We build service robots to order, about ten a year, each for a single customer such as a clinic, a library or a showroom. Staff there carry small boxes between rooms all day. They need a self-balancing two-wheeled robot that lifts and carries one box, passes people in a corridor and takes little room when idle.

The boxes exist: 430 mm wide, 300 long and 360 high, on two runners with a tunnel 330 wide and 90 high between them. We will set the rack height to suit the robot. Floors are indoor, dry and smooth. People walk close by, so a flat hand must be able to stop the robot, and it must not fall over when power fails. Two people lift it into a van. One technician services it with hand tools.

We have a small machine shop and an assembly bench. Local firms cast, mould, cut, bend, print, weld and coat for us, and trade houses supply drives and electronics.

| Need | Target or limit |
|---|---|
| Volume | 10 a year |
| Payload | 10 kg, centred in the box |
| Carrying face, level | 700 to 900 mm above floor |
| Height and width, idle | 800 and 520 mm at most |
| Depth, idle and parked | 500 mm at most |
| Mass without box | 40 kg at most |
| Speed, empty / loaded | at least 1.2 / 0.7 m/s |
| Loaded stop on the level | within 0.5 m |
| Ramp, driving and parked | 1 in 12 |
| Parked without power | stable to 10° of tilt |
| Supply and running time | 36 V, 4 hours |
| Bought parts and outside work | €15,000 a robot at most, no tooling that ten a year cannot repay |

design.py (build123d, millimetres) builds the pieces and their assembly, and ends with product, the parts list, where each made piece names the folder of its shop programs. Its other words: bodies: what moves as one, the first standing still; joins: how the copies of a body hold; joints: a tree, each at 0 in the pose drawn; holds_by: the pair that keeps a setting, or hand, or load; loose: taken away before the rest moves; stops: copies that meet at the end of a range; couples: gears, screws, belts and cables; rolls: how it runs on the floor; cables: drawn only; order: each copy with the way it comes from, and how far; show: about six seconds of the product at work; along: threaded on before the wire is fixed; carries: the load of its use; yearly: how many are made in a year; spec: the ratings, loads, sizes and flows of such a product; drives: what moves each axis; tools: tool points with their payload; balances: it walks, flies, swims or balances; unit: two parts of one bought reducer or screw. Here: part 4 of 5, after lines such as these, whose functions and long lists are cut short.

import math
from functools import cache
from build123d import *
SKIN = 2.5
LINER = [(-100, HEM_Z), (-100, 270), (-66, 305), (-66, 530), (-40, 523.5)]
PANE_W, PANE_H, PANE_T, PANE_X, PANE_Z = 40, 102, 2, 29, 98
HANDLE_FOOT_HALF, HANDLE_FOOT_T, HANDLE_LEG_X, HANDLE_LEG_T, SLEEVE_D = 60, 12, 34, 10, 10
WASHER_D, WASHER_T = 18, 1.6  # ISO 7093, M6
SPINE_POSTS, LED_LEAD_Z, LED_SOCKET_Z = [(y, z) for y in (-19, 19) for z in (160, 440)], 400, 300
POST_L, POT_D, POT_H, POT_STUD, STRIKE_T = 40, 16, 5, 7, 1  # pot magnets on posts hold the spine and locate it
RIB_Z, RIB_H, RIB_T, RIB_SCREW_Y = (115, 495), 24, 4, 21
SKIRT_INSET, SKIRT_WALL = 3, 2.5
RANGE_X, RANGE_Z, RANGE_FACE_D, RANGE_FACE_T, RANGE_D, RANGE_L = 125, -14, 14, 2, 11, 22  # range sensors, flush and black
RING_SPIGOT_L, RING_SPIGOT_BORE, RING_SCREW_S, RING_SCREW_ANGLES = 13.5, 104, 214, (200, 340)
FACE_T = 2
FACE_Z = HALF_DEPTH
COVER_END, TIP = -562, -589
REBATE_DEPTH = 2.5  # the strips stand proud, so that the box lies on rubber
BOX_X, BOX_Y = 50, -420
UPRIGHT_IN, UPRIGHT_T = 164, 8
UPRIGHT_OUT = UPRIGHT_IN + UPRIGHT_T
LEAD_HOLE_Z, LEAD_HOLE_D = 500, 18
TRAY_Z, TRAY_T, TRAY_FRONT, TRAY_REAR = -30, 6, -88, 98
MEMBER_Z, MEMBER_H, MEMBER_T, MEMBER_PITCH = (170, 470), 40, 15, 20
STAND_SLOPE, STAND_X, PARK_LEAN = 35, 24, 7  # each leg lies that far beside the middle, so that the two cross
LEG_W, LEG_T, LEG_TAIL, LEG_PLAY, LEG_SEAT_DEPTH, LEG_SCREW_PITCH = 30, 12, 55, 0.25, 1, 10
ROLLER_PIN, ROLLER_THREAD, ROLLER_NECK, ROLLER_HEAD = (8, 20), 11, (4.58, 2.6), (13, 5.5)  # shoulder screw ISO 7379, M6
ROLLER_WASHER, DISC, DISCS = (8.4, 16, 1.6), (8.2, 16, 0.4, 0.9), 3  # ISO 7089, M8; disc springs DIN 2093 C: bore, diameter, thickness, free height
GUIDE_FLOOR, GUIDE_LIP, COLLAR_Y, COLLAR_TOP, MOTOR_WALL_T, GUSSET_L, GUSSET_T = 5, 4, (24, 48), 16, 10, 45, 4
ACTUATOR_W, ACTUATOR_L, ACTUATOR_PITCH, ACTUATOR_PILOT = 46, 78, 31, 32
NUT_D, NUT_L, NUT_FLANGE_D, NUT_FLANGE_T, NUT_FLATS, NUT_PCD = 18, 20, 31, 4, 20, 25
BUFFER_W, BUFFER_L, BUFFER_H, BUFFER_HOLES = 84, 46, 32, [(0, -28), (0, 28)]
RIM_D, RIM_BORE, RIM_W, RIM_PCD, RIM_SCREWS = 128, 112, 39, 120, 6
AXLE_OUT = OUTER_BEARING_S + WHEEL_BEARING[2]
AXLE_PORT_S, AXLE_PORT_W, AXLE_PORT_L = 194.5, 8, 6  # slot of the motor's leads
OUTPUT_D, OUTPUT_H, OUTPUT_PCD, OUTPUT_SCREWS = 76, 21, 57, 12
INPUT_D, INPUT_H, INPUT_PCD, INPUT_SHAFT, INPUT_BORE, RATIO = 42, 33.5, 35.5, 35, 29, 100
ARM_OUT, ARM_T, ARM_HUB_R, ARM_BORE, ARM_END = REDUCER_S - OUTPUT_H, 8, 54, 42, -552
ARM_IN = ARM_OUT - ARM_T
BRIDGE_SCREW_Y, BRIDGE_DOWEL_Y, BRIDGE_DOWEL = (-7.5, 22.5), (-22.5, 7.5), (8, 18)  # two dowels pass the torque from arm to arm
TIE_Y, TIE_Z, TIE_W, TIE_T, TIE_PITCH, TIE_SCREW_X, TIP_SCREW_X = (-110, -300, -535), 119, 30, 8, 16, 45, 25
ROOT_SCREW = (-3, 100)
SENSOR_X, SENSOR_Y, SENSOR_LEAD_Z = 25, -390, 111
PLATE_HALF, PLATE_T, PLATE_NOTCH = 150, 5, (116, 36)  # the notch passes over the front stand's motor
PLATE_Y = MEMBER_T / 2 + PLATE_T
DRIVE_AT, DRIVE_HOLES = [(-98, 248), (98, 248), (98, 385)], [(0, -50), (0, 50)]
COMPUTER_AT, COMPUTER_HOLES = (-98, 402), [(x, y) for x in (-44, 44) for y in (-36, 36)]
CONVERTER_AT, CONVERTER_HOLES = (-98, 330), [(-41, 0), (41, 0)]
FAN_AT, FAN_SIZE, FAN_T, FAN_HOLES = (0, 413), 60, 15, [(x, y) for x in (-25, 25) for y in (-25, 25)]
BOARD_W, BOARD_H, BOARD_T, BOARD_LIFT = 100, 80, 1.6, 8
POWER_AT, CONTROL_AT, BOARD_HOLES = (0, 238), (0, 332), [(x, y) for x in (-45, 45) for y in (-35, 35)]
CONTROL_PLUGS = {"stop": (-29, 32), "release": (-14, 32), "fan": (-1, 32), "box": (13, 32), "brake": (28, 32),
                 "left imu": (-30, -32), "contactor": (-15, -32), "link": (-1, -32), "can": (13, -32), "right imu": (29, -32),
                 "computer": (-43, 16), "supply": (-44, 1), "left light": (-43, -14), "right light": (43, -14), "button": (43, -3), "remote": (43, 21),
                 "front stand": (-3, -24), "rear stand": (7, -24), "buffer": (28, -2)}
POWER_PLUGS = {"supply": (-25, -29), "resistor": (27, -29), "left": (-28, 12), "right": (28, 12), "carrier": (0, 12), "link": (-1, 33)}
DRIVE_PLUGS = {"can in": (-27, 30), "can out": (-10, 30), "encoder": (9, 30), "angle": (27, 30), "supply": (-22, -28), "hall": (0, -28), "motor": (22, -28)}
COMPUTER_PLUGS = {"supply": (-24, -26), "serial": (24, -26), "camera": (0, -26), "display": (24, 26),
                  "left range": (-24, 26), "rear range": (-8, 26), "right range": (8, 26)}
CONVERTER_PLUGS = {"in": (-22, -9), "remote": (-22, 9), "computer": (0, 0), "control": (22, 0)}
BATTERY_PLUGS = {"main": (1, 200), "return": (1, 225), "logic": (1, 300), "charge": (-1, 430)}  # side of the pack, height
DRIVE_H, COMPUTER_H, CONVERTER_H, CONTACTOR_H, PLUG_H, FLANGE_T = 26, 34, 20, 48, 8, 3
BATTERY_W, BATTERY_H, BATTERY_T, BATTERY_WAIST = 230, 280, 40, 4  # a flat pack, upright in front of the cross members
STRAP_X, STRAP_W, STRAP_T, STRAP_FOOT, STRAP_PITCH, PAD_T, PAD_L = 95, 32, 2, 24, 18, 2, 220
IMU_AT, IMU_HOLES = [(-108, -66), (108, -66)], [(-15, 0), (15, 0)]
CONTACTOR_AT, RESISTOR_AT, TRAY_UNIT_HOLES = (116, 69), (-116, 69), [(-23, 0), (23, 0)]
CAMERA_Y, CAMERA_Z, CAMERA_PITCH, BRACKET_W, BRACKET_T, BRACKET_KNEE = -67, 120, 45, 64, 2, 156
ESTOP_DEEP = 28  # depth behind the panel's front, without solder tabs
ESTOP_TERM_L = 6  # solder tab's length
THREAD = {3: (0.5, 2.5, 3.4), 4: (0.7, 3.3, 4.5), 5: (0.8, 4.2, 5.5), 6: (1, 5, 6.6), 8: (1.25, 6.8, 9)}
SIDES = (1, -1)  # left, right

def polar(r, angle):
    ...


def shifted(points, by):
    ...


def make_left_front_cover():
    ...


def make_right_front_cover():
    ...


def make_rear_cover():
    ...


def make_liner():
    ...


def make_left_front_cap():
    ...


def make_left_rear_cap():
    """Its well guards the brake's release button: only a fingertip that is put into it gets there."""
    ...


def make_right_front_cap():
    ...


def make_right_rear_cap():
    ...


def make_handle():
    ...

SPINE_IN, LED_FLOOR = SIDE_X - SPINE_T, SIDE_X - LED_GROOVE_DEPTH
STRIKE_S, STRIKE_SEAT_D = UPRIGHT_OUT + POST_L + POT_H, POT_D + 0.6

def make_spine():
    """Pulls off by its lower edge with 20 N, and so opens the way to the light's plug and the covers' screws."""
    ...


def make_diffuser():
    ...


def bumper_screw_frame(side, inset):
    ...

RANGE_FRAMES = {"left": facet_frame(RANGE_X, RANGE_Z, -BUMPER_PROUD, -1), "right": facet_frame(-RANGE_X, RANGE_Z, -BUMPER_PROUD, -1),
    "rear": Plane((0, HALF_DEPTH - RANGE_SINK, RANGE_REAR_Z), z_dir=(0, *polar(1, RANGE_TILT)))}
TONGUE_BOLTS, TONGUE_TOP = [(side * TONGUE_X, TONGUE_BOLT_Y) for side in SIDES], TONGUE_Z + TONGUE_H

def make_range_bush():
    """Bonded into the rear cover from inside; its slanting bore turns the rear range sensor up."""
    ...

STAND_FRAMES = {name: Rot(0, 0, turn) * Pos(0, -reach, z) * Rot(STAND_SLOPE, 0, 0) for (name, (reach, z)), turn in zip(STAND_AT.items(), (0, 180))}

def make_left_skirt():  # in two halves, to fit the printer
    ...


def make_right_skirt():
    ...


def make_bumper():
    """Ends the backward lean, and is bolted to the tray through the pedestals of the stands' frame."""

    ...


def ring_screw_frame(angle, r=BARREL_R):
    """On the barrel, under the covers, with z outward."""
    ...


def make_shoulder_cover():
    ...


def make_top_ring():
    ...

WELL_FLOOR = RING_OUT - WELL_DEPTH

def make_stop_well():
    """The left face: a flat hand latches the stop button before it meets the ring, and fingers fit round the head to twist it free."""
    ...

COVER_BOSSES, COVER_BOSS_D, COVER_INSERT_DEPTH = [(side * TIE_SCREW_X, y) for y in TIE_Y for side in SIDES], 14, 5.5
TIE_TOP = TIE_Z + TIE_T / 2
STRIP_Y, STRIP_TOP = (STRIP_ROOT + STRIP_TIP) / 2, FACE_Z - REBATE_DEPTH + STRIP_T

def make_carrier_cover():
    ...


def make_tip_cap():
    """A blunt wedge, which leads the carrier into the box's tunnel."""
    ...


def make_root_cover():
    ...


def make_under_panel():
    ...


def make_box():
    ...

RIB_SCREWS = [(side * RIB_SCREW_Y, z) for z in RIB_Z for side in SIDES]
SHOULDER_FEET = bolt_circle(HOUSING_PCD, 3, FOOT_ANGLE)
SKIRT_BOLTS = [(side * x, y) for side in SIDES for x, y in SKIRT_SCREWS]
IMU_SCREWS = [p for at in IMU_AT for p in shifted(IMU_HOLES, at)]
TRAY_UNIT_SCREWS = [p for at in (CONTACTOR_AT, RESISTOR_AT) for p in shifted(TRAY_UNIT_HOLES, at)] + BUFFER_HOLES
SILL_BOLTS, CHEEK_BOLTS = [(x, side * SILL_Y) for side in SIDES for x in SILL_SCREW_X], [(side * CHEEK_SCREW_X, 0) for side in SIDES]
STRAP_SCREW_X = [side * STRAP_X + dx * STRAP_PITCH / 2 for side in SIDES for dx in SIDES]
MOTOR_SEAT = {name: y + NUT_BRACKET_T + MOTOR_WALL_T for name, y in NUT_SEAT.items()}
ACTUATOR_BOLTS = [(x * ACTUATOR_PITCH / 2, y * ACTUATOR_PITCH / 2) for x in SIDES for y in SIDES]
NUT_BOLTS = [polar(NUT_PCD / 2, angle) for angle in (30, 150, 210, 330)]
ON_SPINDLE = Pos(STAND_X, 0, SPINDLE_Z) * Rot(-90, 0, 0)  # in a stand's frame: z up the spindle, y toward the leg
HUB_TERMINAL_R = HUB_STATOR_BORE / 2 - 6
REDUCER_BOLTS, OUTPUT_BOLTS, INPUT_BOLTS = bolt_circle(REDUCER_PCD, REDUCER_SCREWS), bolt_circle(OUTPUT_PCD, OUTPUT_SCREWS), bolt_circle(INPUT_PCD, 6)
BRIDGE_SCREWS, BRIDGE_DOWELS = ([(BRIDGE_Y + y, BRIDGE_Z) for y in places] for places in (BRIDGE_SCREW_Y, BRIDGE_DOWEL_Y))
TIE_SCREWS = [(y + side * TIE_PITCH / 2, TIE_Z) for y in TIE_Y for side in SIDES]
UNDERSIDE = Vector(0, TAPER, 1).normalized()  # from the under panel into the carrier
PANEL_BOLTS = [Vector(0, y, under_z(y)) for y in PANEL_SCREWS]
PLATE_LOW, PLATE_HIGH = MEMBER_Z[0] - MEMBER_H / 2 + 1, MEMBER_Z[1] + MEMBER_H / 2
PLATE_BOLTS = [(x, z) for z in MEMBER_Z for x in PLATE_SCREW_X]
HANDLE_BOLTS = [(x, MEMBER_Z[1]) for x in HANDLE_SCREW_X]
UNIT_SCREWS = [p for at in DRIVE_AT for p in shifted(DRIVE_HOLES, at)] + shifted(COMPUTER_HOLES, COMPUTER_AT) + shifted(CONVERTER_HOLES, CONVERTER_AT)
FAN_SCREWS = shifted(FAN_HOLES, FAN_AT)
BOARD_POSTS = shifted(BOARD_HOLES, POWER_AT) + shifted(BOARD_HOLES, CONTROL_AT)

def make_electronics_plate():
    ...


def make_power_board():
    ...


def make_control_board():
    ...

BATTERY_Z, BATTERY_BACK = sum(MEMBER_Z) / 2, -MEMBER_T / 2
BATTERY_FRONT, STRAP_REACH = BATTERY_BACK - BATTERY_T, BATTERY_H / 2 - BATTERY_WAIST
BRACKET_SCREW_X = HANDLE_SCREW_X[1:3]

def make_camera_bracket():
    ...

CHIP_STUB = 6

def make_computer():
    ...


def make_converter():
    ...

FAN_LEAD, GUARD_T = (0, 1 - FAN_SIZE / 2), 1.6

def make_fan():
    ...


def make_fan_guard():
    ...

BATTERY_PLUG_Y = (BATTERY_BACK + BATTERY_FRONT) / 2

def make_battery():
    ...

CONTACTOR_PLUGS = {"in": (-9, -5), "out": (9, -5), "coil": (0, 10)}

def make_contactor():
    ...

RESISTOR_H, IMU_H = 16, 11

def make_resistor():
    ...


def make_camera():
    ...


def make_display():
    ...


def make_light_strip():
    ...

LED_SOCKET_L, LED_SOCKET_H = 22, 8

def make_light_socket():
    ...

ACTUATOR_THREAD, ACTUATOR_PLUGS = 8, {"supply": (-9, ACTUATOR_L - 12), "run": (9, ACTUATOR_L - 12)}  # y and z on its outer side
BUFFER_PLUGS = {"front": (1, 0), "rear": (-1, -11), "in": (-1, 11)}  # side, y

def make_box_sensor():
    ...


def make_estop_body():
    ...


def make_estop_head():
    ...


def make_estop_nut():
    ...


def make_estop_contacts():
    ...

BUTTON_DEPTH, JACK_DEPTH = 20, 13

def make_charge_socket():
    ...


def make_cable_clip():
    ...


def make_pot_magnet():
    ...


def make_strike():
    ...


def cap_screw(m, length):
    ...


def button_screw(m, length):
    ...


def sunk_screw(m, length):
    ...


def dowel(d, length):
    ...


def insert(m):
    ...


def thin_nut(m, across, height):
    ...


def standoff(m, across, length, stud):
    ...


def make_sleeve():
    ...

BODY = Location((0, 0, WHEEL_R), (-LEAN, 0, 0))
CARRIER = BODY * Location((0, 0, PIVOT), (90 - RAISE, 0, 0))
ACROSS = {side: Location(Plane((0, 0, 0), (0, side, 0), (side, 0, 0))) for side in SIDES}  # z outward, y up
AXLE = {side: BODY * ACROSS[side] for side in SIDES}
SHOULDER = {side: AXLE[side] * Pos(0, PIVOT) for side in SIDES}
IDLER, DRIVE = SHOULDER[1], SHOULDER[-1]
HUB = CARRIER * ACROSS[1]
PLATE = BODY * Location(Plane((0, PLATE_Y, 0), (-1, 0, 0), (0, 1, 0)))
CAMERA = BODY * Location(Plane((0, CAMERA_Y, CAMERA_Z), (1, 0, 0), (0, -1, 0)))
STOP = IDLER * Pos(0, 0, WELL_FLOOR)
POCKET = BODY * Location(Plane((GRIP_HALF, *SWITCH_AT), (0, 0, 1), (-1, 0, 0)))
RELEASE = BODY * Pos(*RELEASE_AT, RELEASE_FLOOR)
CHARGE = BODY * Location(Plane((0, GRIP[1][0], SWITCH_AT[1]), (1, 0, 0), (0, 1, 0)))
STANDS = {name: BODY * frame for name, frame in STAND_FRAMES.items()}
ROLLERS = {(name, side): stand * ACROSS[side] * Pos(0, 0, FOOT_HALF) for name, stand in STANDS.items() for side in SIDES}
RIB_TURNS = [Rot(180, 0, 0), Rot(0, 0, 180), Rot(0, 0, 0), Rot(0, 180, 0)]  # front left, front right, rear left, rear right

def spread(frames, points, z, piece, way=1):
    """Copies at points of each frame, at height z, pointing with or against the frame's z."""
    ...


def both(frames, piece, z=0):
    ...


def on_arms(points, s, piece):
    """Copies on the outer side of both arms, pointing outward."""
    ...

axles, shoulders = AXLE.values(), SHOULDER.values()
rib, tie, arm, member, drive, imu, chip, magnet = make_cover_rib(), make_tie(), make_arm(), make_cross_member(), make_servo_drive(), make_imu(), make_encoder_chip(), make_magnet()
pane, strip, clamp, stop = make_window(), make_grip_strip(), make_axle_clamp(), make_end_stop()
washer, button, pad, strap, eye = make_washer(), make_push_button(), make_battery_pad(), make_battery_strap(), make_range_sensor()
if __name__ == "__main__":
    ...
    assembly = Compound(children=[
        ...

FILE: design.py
        *on_arms(BRIDGE_DOWELS, ARM_OUT - BRIDGE_DOWEL[1], dowel(*BRIDGE_DOWEL)),  # Bridge dowel
        *on_arms(BRIDGE_SCREWS, ARM_OUT, button_screw(6, 20)),  # Bridge screw
        *[CARRIER * Pos(0, y, TIE_Z) * tie for y in TIE_Y],  # Tie
        *on_arms(TIE_SCREWS, ARM_OUT, button_screw(4, 16)),  # Tie screw
        *spread([CARRIER], [(SENSOR_X, y) for y in TIE_Y[:2]], 0, make_cable_clip()),  # Cable clip
        CARRIER * make_root_cover(),  # Root cover-1
        *on_arms([ROOT_SCREW], ARM_OUT + 3, button_screw(4, 10)),  # Root screw
        CARRIER * make_carrier_cover(),  # Carrier cover-1
        *spread([CARRIER], COVER_BOSSES, TIE_TOP, insert(3), -1),  # Carrier insert
        *spread([CARRIER], COVER_BOSSES, TIE_TOP - TIE_T, sunk_screw(3, 12), -1),  # Carrier cover screw
        *[CARRIER * Pos(0, STRIP_Y, FACE_Z - REBATE_DEPTH) * Rot(0, 0, turn) * strip for turn in (0, 180)],  # Grip strip
        CARRIER * make_box_sensor(),  # Box sensor-1
        CARRIER * make_tip_cap(),  # Tip cap-1
        *[CARRIER * Pos(side * TIP_SCREW_X, COVER_END - 6, TIE_Z) * Rot(90, 0, 0) * cap_screw(3, 25) for side in SIDES],  # Tip screw
        HUB * make_under_panel(),  # Under panel-1
        *[CARRIER * Plane(p + (side * (ARM_IN + ARM_T / 2), 0, 0), z_dir=-UNDERSIDE).location * button_screw(3, 8) for side in SIDES for p in PANEL_BOLTS],  # Panel screw
        # Electrics
        BODY * make_battery(),  # Battery-1
        *[BODY * Pos(side * STRAP_X, BATTERY_FRONT, BATTERY_Z) * Rot(90, 0, 0) * pad for side in SIDES],  # Battery pad
        *[AXLE[1] * Pos(0, 0, side * STRAP_X) * strap for side in SIDES],  # Battery strap
        *spread([PLATE], [(x, z) for z in MEMBER_Z for x in STRAP_SCREW_X], -PLATE_T - MEMBER_T - STRAP_T, button_screw(5, 12), -1),  # Strap screw
        BODY * Pos(*CONTACTOR_AT, TRAY_Z) * make_contactor(),  # Contactor-1
        BODY * Pos(*RESISTOR_AT, TRAY_Z) * make_resistor(),  # Braking resistor-1
        *spread([BODY], TRAY_UNIT_SCREWS, TRAY_Z + FLANGE_T, cap_screw(4, 8)),  # Tray unit screw
        *spread([BODY], IMU_AT, TRAY_Z, imu),  # Inertial unit
        *spread([BODY], IMU_SCREWS, TRAY_Z + FLANGE_T, cap_screw(3, 8)),  # Inertial unit screw
        PLATE * make_electronics_plate(),  # Electronics plate-1
        *spread([PLATE], PLATE_BOLTS, 0, cap_screw(5, 16)),  # Plate screw
        *spread([PLATE], DRIVE_AT, 0, drive),  # Servo drive
        PLATE * Pos(*COMPUTER_AT) * make_computer(),  # Computer-1
        PLATE * Pos(*CONVERTER_AT) * make_converter(),  # Converter-1
        *spread([PLATE], UNIT_SCREWS, FLANGE_T, cap_screw(4, 8)),  # Unit screw
        PLATE * Pos(*FAN_AT) * make_fan(),  # Fan-1
        PLATE * Pos(*FAN_AT, FAN_T) * make_fan_guard(),  # Fan guard-1
        *spread([PLATE], FAN_SCREWS, FAN_T + GUARD_T, button_screw(4, 22)),  # Fan screw
        *spread([PLATE], BOARD_POSTS, 0, standoff(3, 5.5, BOARD_LIFT, 6)),  # Board standoff
        PLATE * Pos(*POWER_AT, BOARD_LIFT) * make_power_board(),  # Power board-1
        PLATE * Pos(*CONTROL_AT, BOARD_LIFT) * make_control_board(),  # Control board-1
        *spread([PLATE], BOARD_POSTS, BOARD_LIFT + BOARD_T, button_screw(3, 6)),  # Board screw
        AXLE[1] * make_camera_bracket(),  # Camera bracket-1
        CAMERA * make_camera(),  # Depth camera-1
        *spread([CAMERA], [(side * CAMERA_PITCH / 2, 0) for side in SIDES], -BRACKET_T, button_screw(3, 6), -1),  # Camera screw
        *spread([PLATE], [(x, MEMBER_Z[0]) for x in BRACKET_SCREW_X], -PLATE_T - MEMBER_T - BRACKET_T, button_screw(6, 12), -1),  # Bracket screw
        STOP * make_estop_body(),  # Stop button body-1
        STOP * make_estop_head(),  # Stop button head-1
        STOP * make_estop_nut(),  # Stop button nut-1
        STOP * make_estop_contacts(),  # Stop button contacts-1
        POCKET * button,  # Power button-1
        POCKET * Pos(0, 0, -SKIN - 3) * thin_nut(12, 14, 3),  # Power button nut-1
        RELEASE * button,  # Release button-1
        RELEASE * Pos(0, 0, -SKIN - 3) * thin_nut(12, 14, 3),  # Release button nut-1
        CHARGE * make_charge_socket(),  # Charge socket-1
        CHARGE * Pos(0, 0, -SKIN - 4) * thin_nut(8, 13, 4),  # Charge socket nut-1
        *[BODY * frame.location * eye for frame in RANGE_FRAMES.values()],  # Range sensor
        DRIVE * make_display(),  # Display-1
        *both(AXLE, make_light_strip()),  # Light strip
        *spread(axles, [(0, LED_SOCKET_Z)], 0, make_light_socket()),  # Light socket
        # Skin
        BODY * make_left_skirt(),  # Left skirt-1
        BODY * make_right_skirt(),  # Right skirt-1
        *spread([BODY], SKIRT_BOLTS, TRAY_Z - TRAY_T - 4, button_screw(4, 10), -1),  # Skirt screw
        *[BODY * bumper_screw_frame(side, SKIRT_INSET).location * insert(4) for side in SIDES],  # Skirt insert
        BODY * make_bumper(),  # Bumper-1
        *[BODY * bumper_screw_frame(side, 0.5).location * button_screw(4, 10) for side in SIDES],  # Bumper screw
        *spread([BODY], TONGUE_BOLTS, TONGUE_TOP, washer),  # Bumper washer
        *spread([BODY], TONGUE_BOLTS, TONGUE_TOP + WASHER_T, cap_screw(6, 55)),  # Bumper bolt
        BODY * make_handle(),  # Handle-1
        *spread([PLATE], HANDLE_BOLTS, 0, make_sleeve()),  # Handle sleeve
        *spread([PLATE], HANDLE_BOLTS, HANDLE_FOOT_T, washer),  # Handle washer
        *spread([PLATE], HANDLE_BOLTS, HANDLE_FOOT_T + WASHER_T, cap_screw(6, 30)),  # Handle screw
        *both(SHOULDER, make_shoulder_cover()),  # Shoulder cover
        *spread(shoulders, SHOULDER_FEET, UPRIGHT_OUT + 4, button_screw(4, 10)),  # Shoulder screw
        BODY * make_left_front_cover(),  # Left front cover-1
        BODY * make_right_front_cover(),  # Right front cover-1
        BODY * make_left_front_cap(),  # Left front cap-1
        BODY * make_right_front_cap(),  # Right front cap-1
        AXLE[1] * make_liner(),  # Channel liner-1
        *[BODY * Pos(side * PANE_X, LINER[0][0] + SKIN, PANE_Z) * Rot(-90, 0, 0) * pane for side in SIDES],  # Window
        BODY * make_rear_cover(),  # Rear cover-1
        BODY * make_range_bush(),  # Range bush-1
        BODY * make_left_rear_cap(),  # Left rear cap-1
        BODY * make_right_rear_cap(),  # Right rear cap-1
        *[BODY * Pos(0, 0, z) * turn * rib for turn in RIB_TURNS for z in RIB_Z],  # Cover rib
        *spread(axles, RIB_SCREWS, UPRIGHT_OUT + RIB_T, button_screw(4, 12)),  # Rib screw
        *spread(axles, SPINE_POSTS, UPRIGHT_OUT, standoff(4, 7, POST_L, 8)),  # Spine standoff
        *spread(axles, SPINE_POSTS, UPRIGHT_OUT + POST_L, make_pot_magnet()),  # Spine magnet
        *spread(axles, SPINE_POSTS, STRIKE_S, make_strike()),  # Spine strike
        *both(AXLE, make_spine()),  # Spine
        *both(AXLE, make_diffuser()),  # Diffuser
        *both(SHOULDER, make_top_ring()),  # Top ring
        *[shoulder * ring_screw_frame(angle).location * button_screw(3, 8) for shoulder in shoulders for angle in RING_SCREW_ANGLES],  # Top ring screw
        IDLER * make_stop_well(),  # Stop well-1
        CARRIER * Pos(BOX_X, BOX_Y, STRIP_TOP) * make_box(),  # Box-1
    ])


# ---------------------------------------------------------------- The product


def spot(frame, *point):
    return [round(v, 3) for v in (frame * Pos(*point)).position]


def way(frame, *direction):
    return [round(v, 6) for v in ((frame * Pos(*direction)).position - frame.position).normalized()]


def copies(name, first, last=None):
    return [f"{name}-{k}" for k in range(first, (last or first) + 1)]


def of_side(name, side, count=1):
    """The copies on one side, where the left side's come first."""
    return copies(name, 1, count) if side > 0 else copies(name, count + 1, 2 * count)


def made(name, material, finish):
    return {name: {"folder": name.lower().replace(" ", "_"), "material": material, "finish": finish}}


def bought(name, sold_as, material, finish, grams, **more):
    return {name: {"bought": sold_as, "material": material, "finish": finish, "grams": grams, **more}}


def thread(m, start, end, at=(0, 0), male=False, pitch=None):
    return {"male": male, "d": m, "pitch": pitch or THREAD[m][0], "from": [*at, start], "to": [*at, end]}


ALUMINIUM, WHITE, BLACK, BLUE = "aluminium 6061-T6", "#eef1f2 paint", "#141416 paint", "#1560d0 anodised aluminium"
HUB_MOTOR = "frameless outer-rotor hub motor 112 x 24, 36 V 250 W, 5 N m, 12 N m peak, Hall sensors"
CARRIER_MOTOR = "frameless torque motor 85 x 13, bore 51, 1.4 N m, Hall sensors"
REDUCER = "strain wave reducer, hollow unit 25, 100 to 1, 67 N m, bore 29, output pilot 40 x 3"
BRAKE = "spring-applied brake 1 N m, 24 V, bore 8, 56 x 29"
ANGLE_ENCODER = "magnetic encoder ring and reader 48, bore 30, absolute 17 bit"
CHIP_ENCODER = "on-axis magnetic encoder module 16 mm, 14 bit, 5 V"
CHIP_MAGNET = "neodymium disc magnet 6 x 3, N35H, magnetised across its diameter, rim ground to h10"
STOP_BUTTON = "emergency stop button 16 mm, 30 mm head, twist release, 2 NC"
POWER_BUTTON = "panel push button 12 mm, momentary, flush, 1 NO, 36 V 2 A"
RELEASE_BUTTON = "panel push button 12 mm, momentary, flush, 2 NO, 36 V 2 A"
ACTUATOR = "ball screw servo actuator 46 x 78, 24 V 70 W, with 0.5 N m spring brake, absolute encoder and CAN driver, screw 8 x 8 cut to length"
LARGE_WASHER = "large washer ISO7093 M6, 18 x 1.6, zinc steel"
STANDARD = {
    "ISO10642 M3x10": ["Wheel ring screw"], "ISO10642 M3x12": ["Inner rim screw", "Outer rim screw", "Carrier cover screw"],
    "ISO10642 M4x8": ["Cup screw"], "ISO10642 M4x20": ["Stand leg screw"], "ISO10642 M6x16": ["Tray screw", "Stand base screw"], "ISO10642 M6x20": ["Seat screw"],
    "ISO4762 M3x8": ["Rotor screw", "Inertial unit screw"], "ISO4762 M3x16": ["Stand nut screw"],
    "ISO4762 M3x12": ["Reader screw"], "ISO4762 M3x25": ["Tip screw"], "ISO4762 M3x40": ["Brake screw"],
    "ISO4762 M4x8": ["Tray unit screw", "Unit screw"], "ISO4762 M4x12": ["Output screw"], "ISO4762 M4x14": ["Idler screw"],
    "ISO4762 M4x16": ["Reducer screw"],
    "ISO4762 M5x16": ["Plate screw"], "ISO4762 M6x20": ["Member screw", "Housing screw"], "ISO4762 M6x25": ["Clamp screw", "End stop screw"],
    "ISO4762 M6x30": ["Handle screw"], "ISO4762 M6x50": ["Stand top screw"], "ISO4762 M6x55": ["Bumper bolt"], "ISO7089 M8": ["Roller washer"],
    "ISO7380 M3x6": ["Board screw", "Camera screw"], "ISO7380 M3x8": ["Panel screw", "Top ring screw"],
    "ISO7380 M4x10": ["Drum screw", "Root screw", "Skirt screw", "Bumper screw", "Shoulder screw"],
    "ISO7380 M4x12": ["Rib screw"], "ISO7380 M4x16": ["Tie screw", "Stand motor screw"], "ISO7380 M4x22": ["Fan screw"], "ISO7380 M5x12": ["Strap screw"],
    "ISO7380 M6x12": ["Bracket screw"], "ISO7380 M6x20": ["Bridge screw"],
    "ISO2338 6x16": ["Seat dowel", "Housing dowel", "End stop dowel"], "ISO2338 8x18": ["Bridge dowel"], "ISO2338 12x16": ["Stop pin"],
    "INSERT M3x4": ["Carrier insert"], "INSERT M4x6": ["Skirt insert"], "INSERT M6x12": ["Stand base insert", "Stand top insert"],
    "BEARING 6203": ["Wheel bearing inner ring", "Wheel bearing outer ring"], "BEARING 6901": ["Tail bearing inner ring", "Tail bearing outer ring"],
    "BEARING 6005": ["Idler bearing inner ring", "Idler bearing outer ring"], "JACK 5.5x2.1": ["Charge socket"], "ISO4035 M8x1": ["Charge socket nut"],
}
MADE = {
    (ALUMINIUM, "aluminium"): ["Tray", "Axle seat", "Upright", "Cross member", "Stator cup", "Drive housing", "Idler housing", "Encoder bracket",
        "Bridge", "Tie", "Nut bracket"],
    (ALUMINIUM, "black anodised aluminium"): ["Inner wheel cover", "Outer wheel cover", "Rim"],
    (ALUMINIUM, BLUE): ["Wheel ring", "Top ring"],
    ("aluminium 7075-T6", "aluminium"): ["Arm", "End stop", "Pilot ring"],
    ("aluminium 7075-T6", "black anodised aluminium"): ["Front stand leg", "Rear stand leg"],
    ("aluminium 5052-H32", "aluminium"): ["Electronics plate", "Camera bracket"],
    ("steel C45", "blackened steel"): ["Axle", "Idler shaft"],
    ("stainless steel 303", "stainless steel"): ["Rotor shaft"],
    ("steel C45", "steel"): ["Brake plate"],
    ("mild steel S235", "zinc steel"): ["Axle clamp", "Battery strap"],
    ("ABS", WHITE): ["Left front cover", "Right front cover", "Rear cover", "Channel liner", "Carrier cover", "Under panel"],
    ("ABS", "#141416 plastic"): ["Spine"],
    ("PA12", WHITE): ["Left front cap", "Right front cap", "Left rear cap", "Right rear cap", "Handle", "Root cover", "Range bush"],
    ("PA12", BLACK): ["Left skirt", "Right skirt", "Bumper", "Shoulder cover", "Drum", "Tip cap"],
    ("PA12", "#f2c200 paint"): ["Stop well"],
    ("PA12", "grey plastic"): ["Cover rib", "Stand frame"],
    ("acrylic", "#0c0c10 plastic"): ["Window", "Wheel cap"],
    ("acrylic", "#4dffb8 plastic"): ["Diffuser"],
    ("rubber NBR", "black rubber"): ["Grip strip"],
    ("foam", "black foam"): ["Battery pad"],
    ("FR4", "green"): ["Power board", "Control board"],
}
PIECES = {name: {"bought": size} for size, names in STANDARD.items() for name in names}
PIECES["Bumper screw"]["finish"], PIECES["Charge socket"]["finish"] = "stainless steel", "white plastic"
for (material, finish), names in MADE.items():
    for name in names:
        PIECES |= made(name, material, finish)
for entry in [
    bought("Hub motor stator", HUB_MOTOR, "laminated silicon steel", "steel", 740),
    bought("Hub motor windings", HUB_MOTOR, "copper, potted", "copper", 190),
    bought("Hub motor rotor", HUB_MOTOR, "steel ring with neodymium magnets", "nickel", 360),
    bought("Tyre", "solid rubber tyre 160 x 45, bore 128", "rubber", "black rubber", 340),
    bought("Axle seal", "radial shaft seal 17 x 30 x 5, NBR", "rubber NBR", "black rubber", 4),
    bought("Wave washer", "wave spring washer 17 x 24 x 0.25, for 17 mm shaft, 30 N", "spring steel", "bright steel", 0.43, flexible=True),
    bought("Wheel encoder", CHIP_ENCODER, "FR4", "green plastic", 3),
    bought("Motor encoder", CHIP_ENCODER, "FR4", "green plastic", 3),
    bought("Wheel magnet", CHIP_MAGNET, "neodymium magnet", "nickel", 0.64),
    bought("Motor magnet", CHIP_MAGNET, "neodymium magnet", "nickel", 0.64),
    bought("Carrier motor stator", CARRIER_MOTOR, "laminated silicon steel", "steel", 164),
    bought("Carrier motor windings", CARRIER_MOTOR, "copper, potted", "copper", 168),
    bought("Carrier motor leads", CARRIER_MOTOR, "copper wire in ptfe, glass-epoxy board", "green plastic", 3.5),
    bought("Carrier motor rotor", CARRIER_MOTOR, "steel ring with neodymium magnets", "nickel", 120),
    bought("Reducer housing", REDUCER, "alloy steel", "grey steel", 1428),
    bought("Reducer output", REDUCER, "bearing steel", "bright steel", 420, threads=[thread(4, OUTPUT_H, OUTPUT_H - 6, at) for at in OUTPUT_BOLTS]),
    bought("Reducer input", REDUCER, "alloy steel", "bright steel", 200, threads=[thread(3, -INPUT_H, 4.5 - INPUT_H, at) for at in INPUT_BOLTS]),
    bought("Brake body", BRAKE, "mild steel S235", "zinc steel", 254),
    bought("Brake armature", BRAKE, "mild steel S235", "grey steel", 51),
    bought("Brake disc", BRAKE, "steel hub, aluminium disc with linings", "black plastic", 25),
    bought("Brake key", "parallel key DIN 6885 A 2 x 2 x 8", "steel C45", "steel", 0.3),
    bought("Output encoder ring", ANGLE_ENCODER, "mild steel S235", "blackened steel", 80),
    bought("Output encoder reader", ANGLE_ENCODER, "zinc die casting", "zinc", 32),
    bought("Circlip", "external circlip DIN 471 25 x 1.2", "spring steel", "blackened steel", 2, flexible=True),
    bought("Cable bush", "split rubber cable bush for a 12 mm hole and a 3 mm cable", "rubber", "black rubber", 1.5),
    bought("Cable clip", "self-adhesive cable clip for a 3 mm cable", "PA6", "white plastic", 0.5),
    bought("Grommet", "rubber grommet for an 18 mm hole in 8 mm plate", "rubber", "black rubber", 2),
    bought("Battery", "lithium iron phosphate battery pack 36 V 10 Ah in an aluminium case, with protection board, thermistor and fused outlets", "aluminium",
        "#23508c paint", 3300),
    bought("Contactor", "DC contactor 48 V 50 A with precharge and an auxiliary contact, coil 24 V 3 W", "PA6", "black plastic", 130),
    bought("Braking resistor", "aluminium-housed braking resistor 10 ohm 50 W", "aluminium", "gold anodised aluminium", 45),
    bought("Inertial unit", "inertial measurement unit, 6 axes, serial, 5 V", "aluminium", "red anodised aluminium", 20),
    bought("Servo drive", "brushless servo drive 20 to 60 V, 15 A, 30 A peak, CAN, two encoder inputs", "aluminium", "black anodised aluminium", 260),
    bought("Computer", "embedded navigation computer with radio, 24 V 15 W", "aluminium", "dark grey paint", 420),
    bought("Converter", "DC-DC converter 36 V to 24 V 3 A, with remote on and off", "aluminium", "aluminium", 120),
    bought("Fan", "fan 60 x 15, 24 V 2 W", "PBT-GF30", "black plastic", 35),
    bought("Depth camera", "stereo depth camera 90 x 25 x 25, USB, 5 V 2 W", "aluminium", "aluminium", 72,
        threads=[thread(3, 0, 5, (side * CAMERA_PITCH / 2, 0)) for side in SIDES]),
    bought("Box sensor", "flat capacitive proximity sensor 50 x 30 x 7, 5 V", "PBT-GF30", "orange plastic", 15),
    bought("Range sensor", "time-of-flight range sensor, 8 x 8 zones, 4 m, black window 14 mm, USB, 5 V 0.3 W", "PC", "#0c0c10 plastic", 4),
    bought("Light socket", "locking plug and socket, 3 pins, 3 A, on a self-adhesive base", "PA6", "black plastic", 3),
    bought("Display", "round TFT display module 85 mm with 110 mm cover glass, USB, 5 V 1 W", "glass", "#0c0c10 plastic", 90),
    bought("Light strip", "addressable RGB LED strip 5 V 3 W, 24 LEDs, self-adhesive", "FR4", "white plastic", 8),
    bought("Stop button body", STOP_BUTTON, "pa6", "black plastic", 5, threads=[thread(16, -9.5, -0.5, male=True, pitch=1)]),
    bought("Stop button head", STOP_BUTTON, "pa6", "red plastic", 6),
    bought("Stop button nut", STOP_BUTTON, "pa6", "grey plastic", 1.5, threads=[thread(16, -FACE_T - 4, -FACE_T, pitch=1)]),
    bought("Stop button contacts", STOP_BUTTON, "pa6", "grey plastic", 5),
    bought("Power button", POWER_BUTTON, "stainless steel", "stainless steel", 9, threads=[thread(12, -12, 0, male=True, pitch=0.75)]),
    bought("Power button nut", POWER_BUTTON, "brass", "nickel", 1.5, threads=[thread(12, 0, 3, pitch=0.75)]),
    bought("Release button", RELEASE_BUTTON, "stainless steel", "stainless steel", 9, threads=[thread(12, -12, 0, male=True, pitch=0.75)]),
    bought("Release button nut", RELEASE_BUTTON, "brass", "nickel", 1.5, threads=[thread(12, 0, 3, pitch=0.75)]),
    bought("Stand motor", ACTUATOR, "aluminium", "black anodised aluminium", 420, threads=[thread(4, 0, ACTUATOR_THREAD, at) for at in ACTUATOR_BOLTS]),
    bought("Front stand spindle", ACTUATOR, "hardened shaft steel", "rolled steel", 60),
    bought("Rear stand spindle", ACTUATOR, "hardened shaft steel", "rolled steel", 38),
    bought("Stand nut", ACTUATOR, "bearing steel", "bright steel", 38, threads=[thread(3, 0, NUT_FLANGE_T, at) for at in NUT_BOLTS]),
    bought("Stand buffer", "supercapacitor buffer module 24 V 2.5 F, 25 A peak, with 0.75 A charger, two outlets and delayed switch-off", "aluminium",
        "#23508c paint", 170),
    bought("Stand roller", "polyurethane roller 24 x 15 on an aluminium core, bore 8", "aluminium core with polyurethane tread", "black plastic", 11),
    bought("Roller screw", "shoulder screw 8 x 20, M6, ISO 7379, 12.9", "alloy steel 12.9", "blackened steel", 15.1,
        threads=[thread(6, -ROLLER_NECK[1], -ROLLER_THREAD, male=True)]),
    bought("Roller lining", "friction washer 8.4 x 16 x 0.8, vulcanised fibre", "vulcanised fibre", "#8a3b2a plastic", 0.15),
    bought("Roller spring", "disc spring DIN 2093 C, 16 x 8.2 x 0.4, 154 N", "spring steel 51CrV4", "blackened steel", 0.47, flexible=True),
    bought("Handle washer", LARGE_WASHER, "mild steel", "zinc steel", 2.8),
    bought("Bumper washer", LARGE_WASHER, "mild steel", "zinc steel", 2.8),
    bought("Handle sleeve", "steel spacer sleeve 6.4 x 10 x 12", "steel", "zinc steel", 4.4),
    bought("Fan guard", "finger guard for a 60 mm fan", "steel", "chrome", 6),
    bought("Board standoff", "hexagon standoff M3 x 8, male-female", "brass", "brass", 1.6,
        threads=[thread(3, 0, -6, male=True), thread(3, BOARD_LIFT, BOARD_LIFT - 6)]),
    bought("Spine standoff", "hexagon standoff M4 x 40, male-female", "steel", "zinc steel", 13,
        threads=[thread(4, 0, -8, male=True), thread(4, POST_L, POST_L - 8)]),
    bought("Spine magnet", "ferrite pot magnet 16 x 5 with M4 stud, 1 kg on 1 mm steel", "ferrite magnet in a steel cup", "zinc steel", 6,
        threads=[thread(4, 0, -POT_STUD, male=True)]),
    bought("Spine strike", "self-adhesive steel strike disc 16 x 1", "mild steel", "zinc steel", 1.6),
    bought("Box", "goods box 430 x 300 x 360 with two runners, foam board", "card", "#e4e1e0 paint", 1200, prop=True),
]:
    PIECES |= entry


def wheel_copies(side):
    counts = {"Hub motor rotor": 1, "Wheel bearing outer ring": 2, "Wheel magnet": 1, "Axle seal": 1, "Inner wheel cover": 1, "Rim": 1, "Tyre": 1,
        "Outer wheel cover": 1,
              "Inner rim screw": RIM_SCREWS, "Outer rim screw": RIM_SCREWS, "Wheel ring": 1, "Wheel ring screw": 3, "Wheel cap": 1}
    return [copy for name, count in counts.items() for copy in of_side(name, side, count)]


def all_of(counts):
    return [copy for name, count in counts.items() for copy in copies(name, 1, count)]


CARRIER_COPIES = all_of({
    "Reducer output": 1, "Idler shaft": 1, "Idler bearing inner ring": 1, "Circlip": 1, "Output encoder ring": 1, "Stop pin": 1, "Arm": 2, "Output screw": 12,
    "Pilot ring": 1, "Idler screw": 6, "Drum": 1, "Drum screw": 3,
    "Bridge": 1, "Bridge dowel": 4, "Bridge screw": 4, "Tie": 3, "Tie screw": 12, "Cable clip": 2, "Root cover": 1, "Root screw": 2, "Carrier cover": 1,
    "Carrier insert": 6, "Carrier cover screw": 6, "Grip strip": 2,
    "Box sensor": 1, "Tip cap": 1, "Tip screw": 2, "Under panel": 1, "Panel screw": 6})
ROTOR_COPIES = all_of({"Reducer input": 1, "Rotor shaft": 1, "Rotor screw": 6, "Carrier motor rotor": 1, "Tail bearing inner ring": 1, "Brake key": 1,
    "Motor magnet": 1, "Brake disc": 1})
ROLLER_NAMES = [f"{name} roller {k}" for name in STANDS for k in (1, 2)]
STAND_LEGS, STAND_SPINDLES = ({name: f"{name.title()} stand {piece}-1" for name in STANDS} for piece in ("leg", "spindle"))


def of_stand(piece, name, count=1):
    """The copies on one stand, where the front one's come first."""
    return of_side(piece, 1 if name == "front" else -1, count)

def stand_copies(name):
    counts = {"Nut bracket": 1, "Stand leg screw": 2, "Stand nut": 1, "Stand nut screw": 4, "Roller screw": 2, "Roller lining": 4, "Roller washer": 2,
        "Roller spring": 2 * DISCS}
    return [STAND_LEGS[name], *[copy for piece, count in counts.items() for copy in of_stand(piece, name, count)]]


COVERS = ["Left front cover-1", "Right front cover-1", "Rear cover-1", "Rear cover-1"]
CAPS = ["Left front cap-1", "Right front cap-1", "Left rear cap-1", "Right rear cap-1"]


def side_joins(side):
    pairs = [("Tyre", "Rim", "glue"), ("Hub motor rotor", "Rim", "glue"), ("Hub motor stator", "Stator cup", "glue"),
        ("Wheel magnet", "Outer wheel cover", "glue"), ("Wheel encoder", "Axle", "glue"),
             ("Axle seal", "Inner wheel cover", "press"), ("Wheel cap", "Wheel ring", "glue"), ("Light strip", "Spine", "glue"), ("Diffuser", "Spine", "glue"),
             ("Grommet", "Upright", "snap"), ("Light socket", "Upright", "glue")]
    joins = [[*of_side(a, side), *of_side(b, side), how] for a, b, how in pairs]
    for name, count, into, how in (("Seat dowel", 2, "Axle seat", "press"), ("Bridge dowel", 2, "Arm", "press"), ("Spine strike", 4, "Spine", "glue")):
        joins += [[copy, *of_side(into, side), how] for copy in of_side(name, side, count)]
    joins += [[strike, pot, "magnet"] for strike, pot in zip(of_side("Spine strike", side, 4), of_side("Spine magnet", side, 4))]
    joins += [[copy, *of_side(cover, side), "press"] for copy, cover in zip(of_side("Wheel bearing outer ring", side, 2),
        ("Inner wheel cover", "Outer wheel cover"))]
    return joins + [[*of_side("Window", side), "Channel liner-1", "glue"], [*of_side("Grip strip", side), "Carrier cover-1", "glue"]]


# Screws in the wheels, the drive, the idler, the stands, the bumper's tongues and the carrier's frame, and the studs of the pot magnets, go in with medium threadlocker.
JOINS = [
    *side_joins(1), *side_joins(-1),
    *[[cap, cover, "glue"] for cap, cover in zip(CAPS, COVERS)],
    *[[rib, cover, "glue"] for k, cover in enumerate(COVERS) for rib in copies("Cover rib", 2 * k + 1, 2 * k + 2)],
    *[["Channel liner-1", cover, "glue"] for cover in COVERS[:2]],
    *[[copy, "Carrier cover-1", "press"] for copy in copies("Carrier insert", 1, 6)],
    *[[copy, "Stand frame-1", "press"] for copy in all_of({"Stand base insert": len(SILL_BOLTS), "Stand top insert": len(CHEEK_BOLTS)})],
    ["Skirt insert-1", "Left skirt-1", "press"], ["Skirt insert-2", "Right skirt-1", "press"],
    ["Carrier motor stator-1", "Drive housing-1", "glue"], ["Carrier motor rotor-1", "Rotor shaft-1", "glue"], ["Motor magnet-1", "Rotor shaft-1", "glue"],
    ["Motor encoder-1", "Encoder bracket-1", "glue"],
    ["Tail bearing inner ring-1", "Rotor shaft-1", "press"], ["Idler bearing inner ring-1", "Idler shaft-1", "press"],
    ["Output encoder ring-1", "Idler shaft-1", "glue"],
    ["Circlip-1", "Idler shaft-1", "snap"], ["Stop pin-1", "Arm-1", "press"], ["Box sensor-1", "Carrier cover-1", "glue"],
    *[[pad, "Battery-1", "glue"] for pad in copies("Battery pad", 1, 2)],
    *[[pin, "Idler housing-1", "press"] for pin in ["Housing dowel-1", *copies("End stop dowel", 1, 4)]], ["Housing dowel-2", "Drive housing-1", "press"],
    ["Pilot ring-1", "Arm-2", "press"],
    *[[sensor, seat, "glue"] for sensor, seat in zip(copies("Range sensor", 1, 3), ("Left skirt-1", "Right skirt-1", "Range bush-1"))],
    ["Range bush-1", "Rear cover-1", "glue"],
    ["Display-1", "Top ring-2", "glue"], ["Stop well-1", "Top ring-1", "glue"], ["Cable bush-1", "Idler housing-1", "press"],
    *[[f"Cable clip-{k}", f"Tie-{k}", "glue"] for k in (1, 2)],
]

# Order of assembly
LEFT, RIGHT, ABOVE, BELOW, REAR, FRONT = [1, 0, 0], [-1, 0, 0], way(BODY, 0, 0, 1), way(BODY, 0, 0, -1), way(BODY, 0, 1, 0), way(BODY, 0, -1, 0)
FACE, UNDER = way(CARRIER, 0, 0, 1), way(CARRIER, 0, 0, -1)


def put(what, come=None, travel=40):
    return {"put": what if isinstance(what, list) else [what], **({"from": come, "travel": travel} if come else {})}


def group(name, steps, come, travel):
    """Built aside, then put on as one."""
    return [{"group": name, "steps": steps}, put("@" + name, come, travel)]


def wheel_steps(side, name):
    out, inward, own = [side, 0, 0], [-side, 0, 0], lambda piece, count=1: of_side(piece, side, count)
    inner, outer = zip(own("Wheel bearing inner ring", 2), own("Wheel bearing outer ring", 2))
    steps = [
        put(own("Axle")), put(own("Stator cup"), out), put(own("Cup screw", 4), out), put(own("Hub motor stator") + own("Hub motor windings"), inward, 110),
        put(own("Wheel encoder"), out),
        # The rim comes on with the inner cover, whose bearing leads it along the axle; a 0.4 foil lies in the air gap until the outer cover follows.
        *group(name + " rotor", [
            put(own("Inner wheel cover")), put(own("Axle seal"), inward), put(list(inner), out),
            *group(name + " rim", [put(own("Rim")), put(own("Hub motor rotor"), out), put(own("Tyre"), out, 60)], out, 60),
            put(own("Inner rim screw", RIM_SCREWS), inward)], inward, 110),
        put(own("Wave washer"), out),
        *group(name + " outer cover", [put(own("Outer wheel cover")), put(own("Wheel magnet"), out), put(list(outer), inward)], out, 40),
        put(own("Outer rim screw", RIM_SCREWS), out), put(own("Wheel ring"), out), put(own("Wheel ring screw", 3), out), put(own("Wheel cap"), out),
    ]
    return [*group(name, steps, out, 120), put(own("Axle clamp"), ABOVE, 60), put(own("Clamp screw", 4), ABOVE)]


def upright_steps(side):
    out = [side, 0, 0]
    return [put(of_side("Seat dowel", side, 2), out), put(of_side("Upright", side), out, 80), put(of_side("Seat screw", side, 4), out),
        put(of_side("Grommet", side), out)]


def shoulder_steps(side, name, face):
    """The top ring goes on as one with its face, and comes off again by two screws."""
    out, screws = [side, 0, 0], zip(of_side("Top ring screw", side, 2), RING_SCREW_ANGLES)
    return [put(of_side("Shoulder cover", side), out, 160), put(of_side("Shoulder screw", side, 3), out, 70),
        *group(name, [put(of_side("Top ring", side)), *face], out, 70),
            *[put(screw, way(SHOULDER[side], *polar(1, angle), 0)) for screw, angle in screws]]


def cover_steps(k):
    inside = REAR if k < 2 else FRONT
    return [put(CAPS[k], ABOVE), put(copies("Cover rib", 2 * k + 1, 2 * k + 2), inside, 120)]


def spine_steps(side, name):
    out, own = [side, 0, 0], lambda piece, count=1: of_side(piece, side, count)
    return [put(own("Rib screw", 4), out, 70), put(own("Spine standoff", 4), out, 70), put(own("Spine magnet", 4), out), put(own("Light socket"), out, 70),
            *group(name, [put(own("Spine")), put(own("Spine strike", 4), [-side, 0, 0]), put(own("Light strip"), out), put(own("Diffuser"), out)], out, 40)]


def range_step(k, name):
    return put(f"Range sensor-{k}", way(BODY, *RANGE_FRAMES[name].z_dir))


def roller_steps(k, frame):
    """Springs, washer, linings and roller are threaded on the shoulder screw, which then goes in until its shoulder seats."""
    stack = [*copies("Roller spring", DISCS * (k - 1) + 1, DISCS * k)[::-1], f"Roller washer-{k}", f"Roller lining-{2 * k}", f"Stand roller-{k}",
        f"Roller lining-{2 * k - 1}"]
    return group(f"roller {k}", [put(f"Roller screw-{k}"), *[put(copy, way(frame, 0, 0, -1)) for copy in stack]], way(frame, 0, 0, 1), 20)


def stand_steps(name):
    own, up, down = lambda piece, count=1: of_stand(piece, name, count), way(STANDS[name], 0, 1, 0), way(STANDS[name], 0, -1, 0)
    return [put(STAND_LEGS[name], down, MOTOR_SEAT[name] + LEG_TAIL), put(own("Nut bracket"), way(STANDS[name], 0, 0, 1)),
        put(own("Stand leg screw", 2), way(STANDS[name], 0, 0, -1), 30), put([*own("Stand motor"), STAND_SPINDLES[name], *own("Stand nut")], up, MOTOR_SEAT[name]),
        put(own("Stand motor screw", 4), down, GUSSET_L + 20), put(own("Stand nut screw", 4), down, GUSSET_L)]


STAND_STEPS = [
    put("Stand frame-1"), put(copies("Stand base insert", 1, len(SILL_BOLTS)), BELOW), put(copies("Stand top insert", 1, len(CHEEK_BOLTS)), ABOVE),
    *stand_steps("front"), *stand_steps("rear"), *[step for k, frame in enumerate(ROLLERS.values(), 1) for step in roller_steps(k, frame)],
]
DRIVE_STEPS = [
    put("Drive housing-1"), put("Housing dowel-2", RIGHT), put(["Carrier motor stator-1", "Carrier motor windings-1", "Carrier motor leads-1"], LEFT, 80),
    *group("reducer and rotor", [
        put(["Reducer housing-1", "Reducer output-1", "Reducer input-1"]), put("Rotor shaft-1", RIGHT), put(copies("Rotor screw", 1, 6), RIGHT),
        put("Carrier motor rotor-1", RIGHT, 90),
        put(["Tail bearing inner ring-1", "Tail bearing outer ring-1"], RIGHT, 60), put("Brake key-1", ABOVE, 70), put("Motor magnet-1", RIGHT)], LEFT, 130),
    put(copies("Reducer screw", 1, 12), LEFT), put("Brake plate-1", RIGHT), put(["Brake body-1", "Brake armature-1", "Brake disc-1"], RIGHT),
    *group("motor encoder", [put("Encoder bracket-1"), put("Motor encoder-1", LEFT)], RIGHT, 40), put(copies("Brake screw", 1, 3), RIGHT, 60),
    *group("right arm", [put("Arm-2"), put("Pilot ring-1", RIGHT)], LEFT, 40),
    put(copies("Output screw", 1, 12), LEFT), put("Drum-1", LEFT), put(copies("Drum screw", 1, 3), LEFT, 170),
    put(of_side("Bridge dowel", -1, 2), LEFT), put("Bridge-1", LEFT), put(copies("Tie", 1, 3), LEFT),
    put(of_side("Bridge screw", -1, 2) + of_side("Tie screw", -1, 6), RIGHT),
    *group("left arm", [
        put("Arm-1"), put(["Stop pin-1", *of_side("Bridge dowel", 1, 2)], LEFT), put("Idler shaft-1", LEFT), put(copies("Idler screw", 1, 6), RIGHT),
        put("Output encoder ring-1", LEFT),
        put(["Idler bearing inner ring-1", "Idler bearing outer ring-1"], LEFT), put("Circlip-1", LEFT)], LEFT, 50),
    put(of_side("Bridge screw", 1, 2) + of_side("Tie screw", 1, 6), LEFT),
    *group("idler", [put("Idler housing-1"), put("Output encoder reader-1", RIGHT), put(copies("Reader screw", 1, 2), RIGHT),
        put(copies("End stop dowel", 1, 4), RIGHT), put(copies("End stop", 1, 2), RIGHT), put(copies("End stop screw", 1, 2), RIGHT),
        put("Housing dowel-1", LEFT), put("Cable bush-1", BELOW)], LEFT, 50),
]
ORDER = [
    put("Tray-1"), put(copies("Axle seat", 1, 2), ABOVE), put(copies("Tray screw", 1, 6), BELOW),
    put(["Contactor-1", "Braking resistor-1", "Stand buffer-1", *copies("Inertial unit", 1, 2)], ABOVE, 60),
    put(copies("Tray unit screw", 1, len(TRAY_UNIT_SCREWS)) + copies("Inertial unit screw", 1, 4), ABOVE, 80),
    *group("stands", STAND_STEPS, ABOVE, 80), put(copies("Stand base screw", 1, len(SILL_BOLTS)), BELOW),
    *upright_steps(-1), put("Cross member-1", ABOVE), put(copies("Stand top screw", 1, len(CHEEK_BOLTS)), ABOVE, 60), put("Cross member-2", LEFT),
    put(of_side("Member screw", -1, 4), RIGHT),
    *group("carrier and drive", DRIVE_STEPS, LEFT, 80), put(of_side("Housing screw", -1, 6), RIGHT, 70),
    *upright_steps(1), put(of_side("Member screw", 1, 4) + of_side("Housing screw", 1, 6), LEFT),
    *group("left skirt", [put("Left skirt-1"), put("Skirt insert-1", way(BODY, *bumper_screw_frame(1, 0).z_dir)), range_step(1, "left")], LEFT, 200),
    *group("right skirt", [put("Right skirt-1"), put("Skirt insert-2", way(BODY, *bumper_screw_frame(-1, 0).z_dir)), range_step(2, "right")], RIGHT, 200),
    put(copies("Skirt screw", 1, 8), BELOW), put("Bumper-1", REAR, 100),
    put(copies("Bumper washer", 1, 2), ABOVE), put(copies("Bumper bolt", 1, 2), ABOVE, 60),
    *[put(of_side("Bumper screw", side), way(BODY, *bumper_screw_frame(side, 0).z_dir)) for side in SIDES],
    *wheel_steps(1, "left wheel unit"), *wheel_steps(-1, "right wheel unit"),
    *group("electronics", [
        put("Electronics plate-1"), put([*copies("Servo drive", 1, 3), "Computer-1", "Converter-1", "Fan-1"], REAR), put("Fan guard-1", REAR),
        put(copies("Unit screw", 1, 12) + copies("Fan screw", 1, 4), REAR, 60),
        put(copies("Board standoff", 1, 8), REAR, 60), put(["Power board-1", "Control board-1"], REAR, 60), put(copies("Board screw", 1, 8), REAR, 60)],
        REAR, 150),
    put(copies("Plate screw", 1, 8), REAR, 150),
    *group("camera", [put("Camera bracket-1"), put("Depth camera-1", FRONT), put(copies("Camera screw", 1, 2), REAR, 80)], FRONT, 130),
    put(copies("Bracket screw", 1, 2), FRONT, 130),
    *group("battery", [put("Battery-1"), put(copies("Battery pad", 1, 2), FRONT)], FRONT, 80),
    put(copies("Battery strap", 1, 2), FRONT, 80), put(copies("Strap screw", 1, 8), FRONT, 80),
    *group("handle", [put("Handle-1"), {"put": ["Power button-1"], "path": [[40 * v for v in RIGHT], [60 * v for v in REAR]]}, put("Power button nut-1", LEFT),
        put("Charge socket-1", REAR), put("Charge socket nut-1", FRONT, 30)], REAR, 150),
    *[put(copies(name, 1, len(HANDLE_BOLTS)), REAR, 150) for name in ("Handle sleeve", "Handle washer", "Handle screw")],
    put(copies("Cable clip", 1, 2), UNDER), put("Root cover-1", way(CARRIER, 0, *polar(1, 68)), 130), put("Root screw-1", LEFT), put("Root screw-2", RIGHT),
    *group("carrier skin", [put("Carrier cover-1"), put(copies("Carrier insert", 1, 6), UNDER), put("Box sensor-1", UNDER),
        put(copies("Grip strip", 1, 2), FACE)], FACE, 60),
    put(copies("Carrier cover screw", 1, 6), UNDER), put("Under panel-1", way(CARRIER, 0, -2, -1), 80),
    put(copies("Panel screw", 1, 6), way(CARRIER, *-UNDERSIDE), 20),
    put("Tip cap-1", way(CARRIER, 0, -1, 0)), put(copies("Tip screw", 1, 2), way(CARRIER, 0, -1, 0), 60),
    *shoulder_steps(1, "stop unit", group("stop", [put("Stop well-1"), put(["Stop button body-1", "Stop button head-1"], LEFT, 50),
        put("Stop button nut-1", RIGHT), put("Stop button contacts-1", RIGHT)], LEFT, 70)),
    *shoulder_steps(-1, "display unit", [put("Display-1", RIGHT)]),
    *group("front", [
        put(COVERS[0]), *cover_steps(0), put("Channel liner-1", RIGHT), put(copies("Window", 1, 2), REAR),
        *group("right front", [put(COVERS[1]), *cover_steps(1)], RIGHT, 60)], FRONT, 150),
    *group("rear", [put(COVERS[2]), put("Range bush-1", FRONT), range_step(3, "rear"), *cover_steps(2), *cover_steps(3), put("Release button-1", ABOVE), put("Release button nut-1", BELOW)], REAR, 150),
    *spine_steps(1, "left spine"), *spine_steps(-1, "right spine"),
    put("Box-1", FACE, 120),
]


def lead(d, colour, corners, on_carrier=0):
    """A cable along straight runs with round corners; the first on_carrier corners move with the carrier."""
    points, through = [Vector(c) for c in corners], []
    for k, at in enumerate(points):
        body = "carrier" if k < on_carrier else "body"
        legs = [b - a for a, b in zip(points[max(k - 1, 0):], points[max(k - 1, 0) + 1:k + 2])]
        if len(legs) == 1:
            through.append((body, at, legs[0]))
            continue
        reach = min(4 * d * math.tan(math.radians(legs[0].get_angle(legs[1])) / 2),
            *[leg.length * (0.95 if end else 0.49) for leg, end in zip(legs, (k == 1, k == len(points) - 2))])
        through += [(body, at - legs[0].normalized() * reach, legs[0]),
            (body, at + legs[1].normalized() * reach, legs[1])] if reach > 0.5 else [(body, at, legs[0])]
    return {"d": d, "finish": colour + " rubber", "through": [[body, [round(v, 2) for v in at], [round(v, 4) for v in along.normalized()]]
        for body, at, along in through]}


def socket(at, plug, top):
    """A plug on the plate: its x and z on the body, and the y of its top."""
    return (-at[0] - plug[0], at[1] + plug[1], PLATE_Y + top + PLUG_H)


def to_socket(plug, y):
    """The last corners of a cable that comes along the level y behind the plate."""
    x, z, top = plug
    return [spot(BODY, x, y, z), spot(BODY, x, top, z)]


def on_body(*corners):
    return [spot(BODY, *c) for c in corners]


def jumper(d, colour, a, b, y):
    return lead(d, colour, to_socket(a, y)[::-1] + to_socket(b, y))


def riser(d, colour, start, z, y, plug):
    """From a socket low in the body up to height z, back to the level y, and up to a plug."""
    return lead(d, colour, on_body(start, (*start[:2], z), (start[0], y, z)) + to_socket(plug, y))


def through_grommet(d, colour, side, start, u, dz, y, plug):
    """From inside a shoulder down through its slot, in through the upright's grommet, and back to a plug."""
    s, z = start[-1][2], LEAD_HOLE_Z + dz
    corners = [spot(SHOULDER[side], *c) for c in start] + [spot(AXLE[side], u, z, s), spot(AXLE[side], u, z, UPRIGHT_IN - 22)]
    return lead(d, colour, corners + on_body((side * (UPRIGHT_IN - 22), y, z)) + to_socket(plug, y))


control = {name: socket(CONTROL_AT, at, BOARD_LIFT + BOARD_T) for name, at in CONTROL_PLUGS.items()}
power = {name: socket(POWER_AT, at, BOARD_LIFT + BOARD_T) for name, at in POWER_PLUGS.items()}
left_drive, right_drive, carrier_drive = ({name: socket(place, at, DRIVE_H) for name, at in DRIVE_PLUGS.items()} for place in DRIVE_AT)
computer = {name: socket(COMPUTER_AT, at, COMPUTER_H) for name, at in COMPUTER_PLUGS.items()}
converter = {name: socket(CONVERTER_AT, at, CONVERTER_H) for name, at in CONVERTER_PLUGS.items()}
PLATE_GAP_X = (PLATE_HALF + UPRIGHT_IN) / 2  # cables pass between plate and upright
battery = {name: [(side * x, BATTERY_PLUG_Y, z) for x in (BATTERY_W / 2 + PLUG_H, PLATE_GAP_X)] for name, (side, z) in BATTERY_PLUGS.items()}
contactor = {name: (*shifted([at], CONTACTOR_AT)[0], TRAY_Z + CONTACTOR_H + PLUG_H) for name, at in CONTACTOR_PLUGS.items()}
plus, minus = ((power["supply"][0] + x, *power["supply"][1:]) for x in (-3.6, 3.6))  # poles of an XT60 plug
STOP_TABS = WELL_FLOOR - ESTOP_DEEP - ESTOP_TERM_L / 2


def past_plate(d, colour, start, y, plug):
    """From the battery's side back past the plate's edge to a plug."""
    x, _, z = start[-1]
    return lead(d, colour, on_body(*start, (x, y, z)) + to_socket(plug, y))


def light_wires(colour, side, across, plug):
    """Supply, data or return of a light strip: a loop that lets the spine come 250 away, and from the socket through a window of the upright."""
    x, s, loop, low, high = side * PLATE_GAP_X, side * (UPRIGHT_OUT + LED_SOCKET_H / 2), side * (SPINE_IN - 10), LED_SOCKET_Z - 100, LED_SOCKET_Z + 36 + across
    return [lead(1.4, colour, on_body((side * LED_FLOOR, across, LED_LEAD_Z), (loop, across, LED_LEAD_Z), (loop, across, low), (s, across, low),
            (s, across, LED_SOCKET_Z - LED_SOCKET_L / 2))),
        lead(1.4, colour, on_body((s, across, LED_SOCKET_Z + LED_SOCKET_L / 2), (s, across, high), (x, across, high), (x, 80, high))
            + to_socket((plug[0], plug[1] + across, plug[2]), 80))]


def hub_lead(d, colour, side, k, plug):
    """One of four leads from the hub motor's terminal through the axle. Their contacts are crimped on, and go into the plug after threading."""
    u, (v, s, end), z = 1.3 * SIDES[k % 2], [(1.8, AXLE_PORT_S - 0.3, 106), (-0.8, AXLE_PORT_S + 2.3, 101)][k // 2], 104 + 3 * k
    x, y, _ = (ACROSS[side] * Pos(u, 0, end)).position
    return lead(d, colour, [spot(AXLE[side], *c) for c in ((u, HUB_TERMINAL_R, s), (u, v, s), (u, v, end))] + on_body((x, y, z), (x, 92, z)) + to_socket(plug, 92))


def side_cables(side, name, drive):
    axle, imu, (x, *motor) = AXLE[side], IMU_AT[side > 0], drive["motor"]
    sensor = [tuple(RANGE_FRAMES[name].from_local_coords((0, 0, -RANGE_L - dz))) for dz in (0, 12)]
    return [
        *[hub_lead(2.4, colour, side, k, (x + 4 * (k - 1), *motor)) for k, colour in enumerate(("yellow", "green", "blue"))],
        hub_lead(2.5, "black", side, 3, drive["hall"]),
        lead(2.5, "grey", [spot(axle, 0, -3.1, AXLE_OUT - CHIP_STUB), spot(axle, 0, -3.1, 94)] + on_body((side * 94, 0, 122),
            (side * 94, 98, 122)) + to_socket(drive["encoder"], 98)),
        jumper(5, "red", power[name], drive["supply"], 68),
        riser(2.5, "grey", (*imu, TRAY_Z + IMU_H + PLUG_H), 132, 60, control[name + " imu"]),
        lead(3, "black", on_body(*sensor, (*sensor[1][:2], 45), (side * 144, 106, 45)) + to_socket(computer[name + " range"], 106)),
        *[wire for colour, across in (("red", -1.6), ("white", 0), ("black", 1.6)) for wire in light_wires(colour, side, across, control[name + " light"])],
    ]


def from_buffer(name, x):
    side, y = BUFFER_PLUGS[name]
    return [(side * at, y, TRAY_Z + BUFFER_H / 2) for at in (BUFFER_W / 2 + PLUG_H, x)]


def stand_leads(name):
    """Supply and CAN from the buffer, and the run signal from the control board; both pass outside the stands' frame."""
    motor = STAND_FRAMES[name] * ON_SPINDLE * Pos(0, 0, MOTOR_SEAT[name])
    supply, run = ([spot(motor, at, *ACTUATOR_PLUGS[plug]) for at in (ACTUATOR_W / 2 + PLUG_H, x - STAND_X)] for plug, x in (("supply", 72), ("run", 80)))
    return [lead(5, "red", on_body(*from_buffer(name, 72), *supply[::-1])),
        lead(3, "blue", on_body(*run, (run[1][0], 52, run[1][2] + 40)) + to_socket(control[name + " stand"], 52))]


def button_lead(button, y, bends, plug):
    """From a button's back along its axis, through bends (x, z) on the level y, to a plug."""
    start = [spot(button, 0, 0, -BUTTON_DEPTH - out) for out in (0, 14)]
    return lead(3, "black", start + on_body(*[(x, y, z) for x, z in bends]) + to_socket(plug, y))


def from_shoulder(side, start, y, plug):
    """From the underside of a housing down, over the plate's top edge, and to a plug."""
    x, z = side * start[-1][2], PLATE_HIGH + 12
    return [spot(SHOULDER[side], *c) for c in start] + on_body((x, 0, z), (x, y, z)) + to_socket(plug, y)
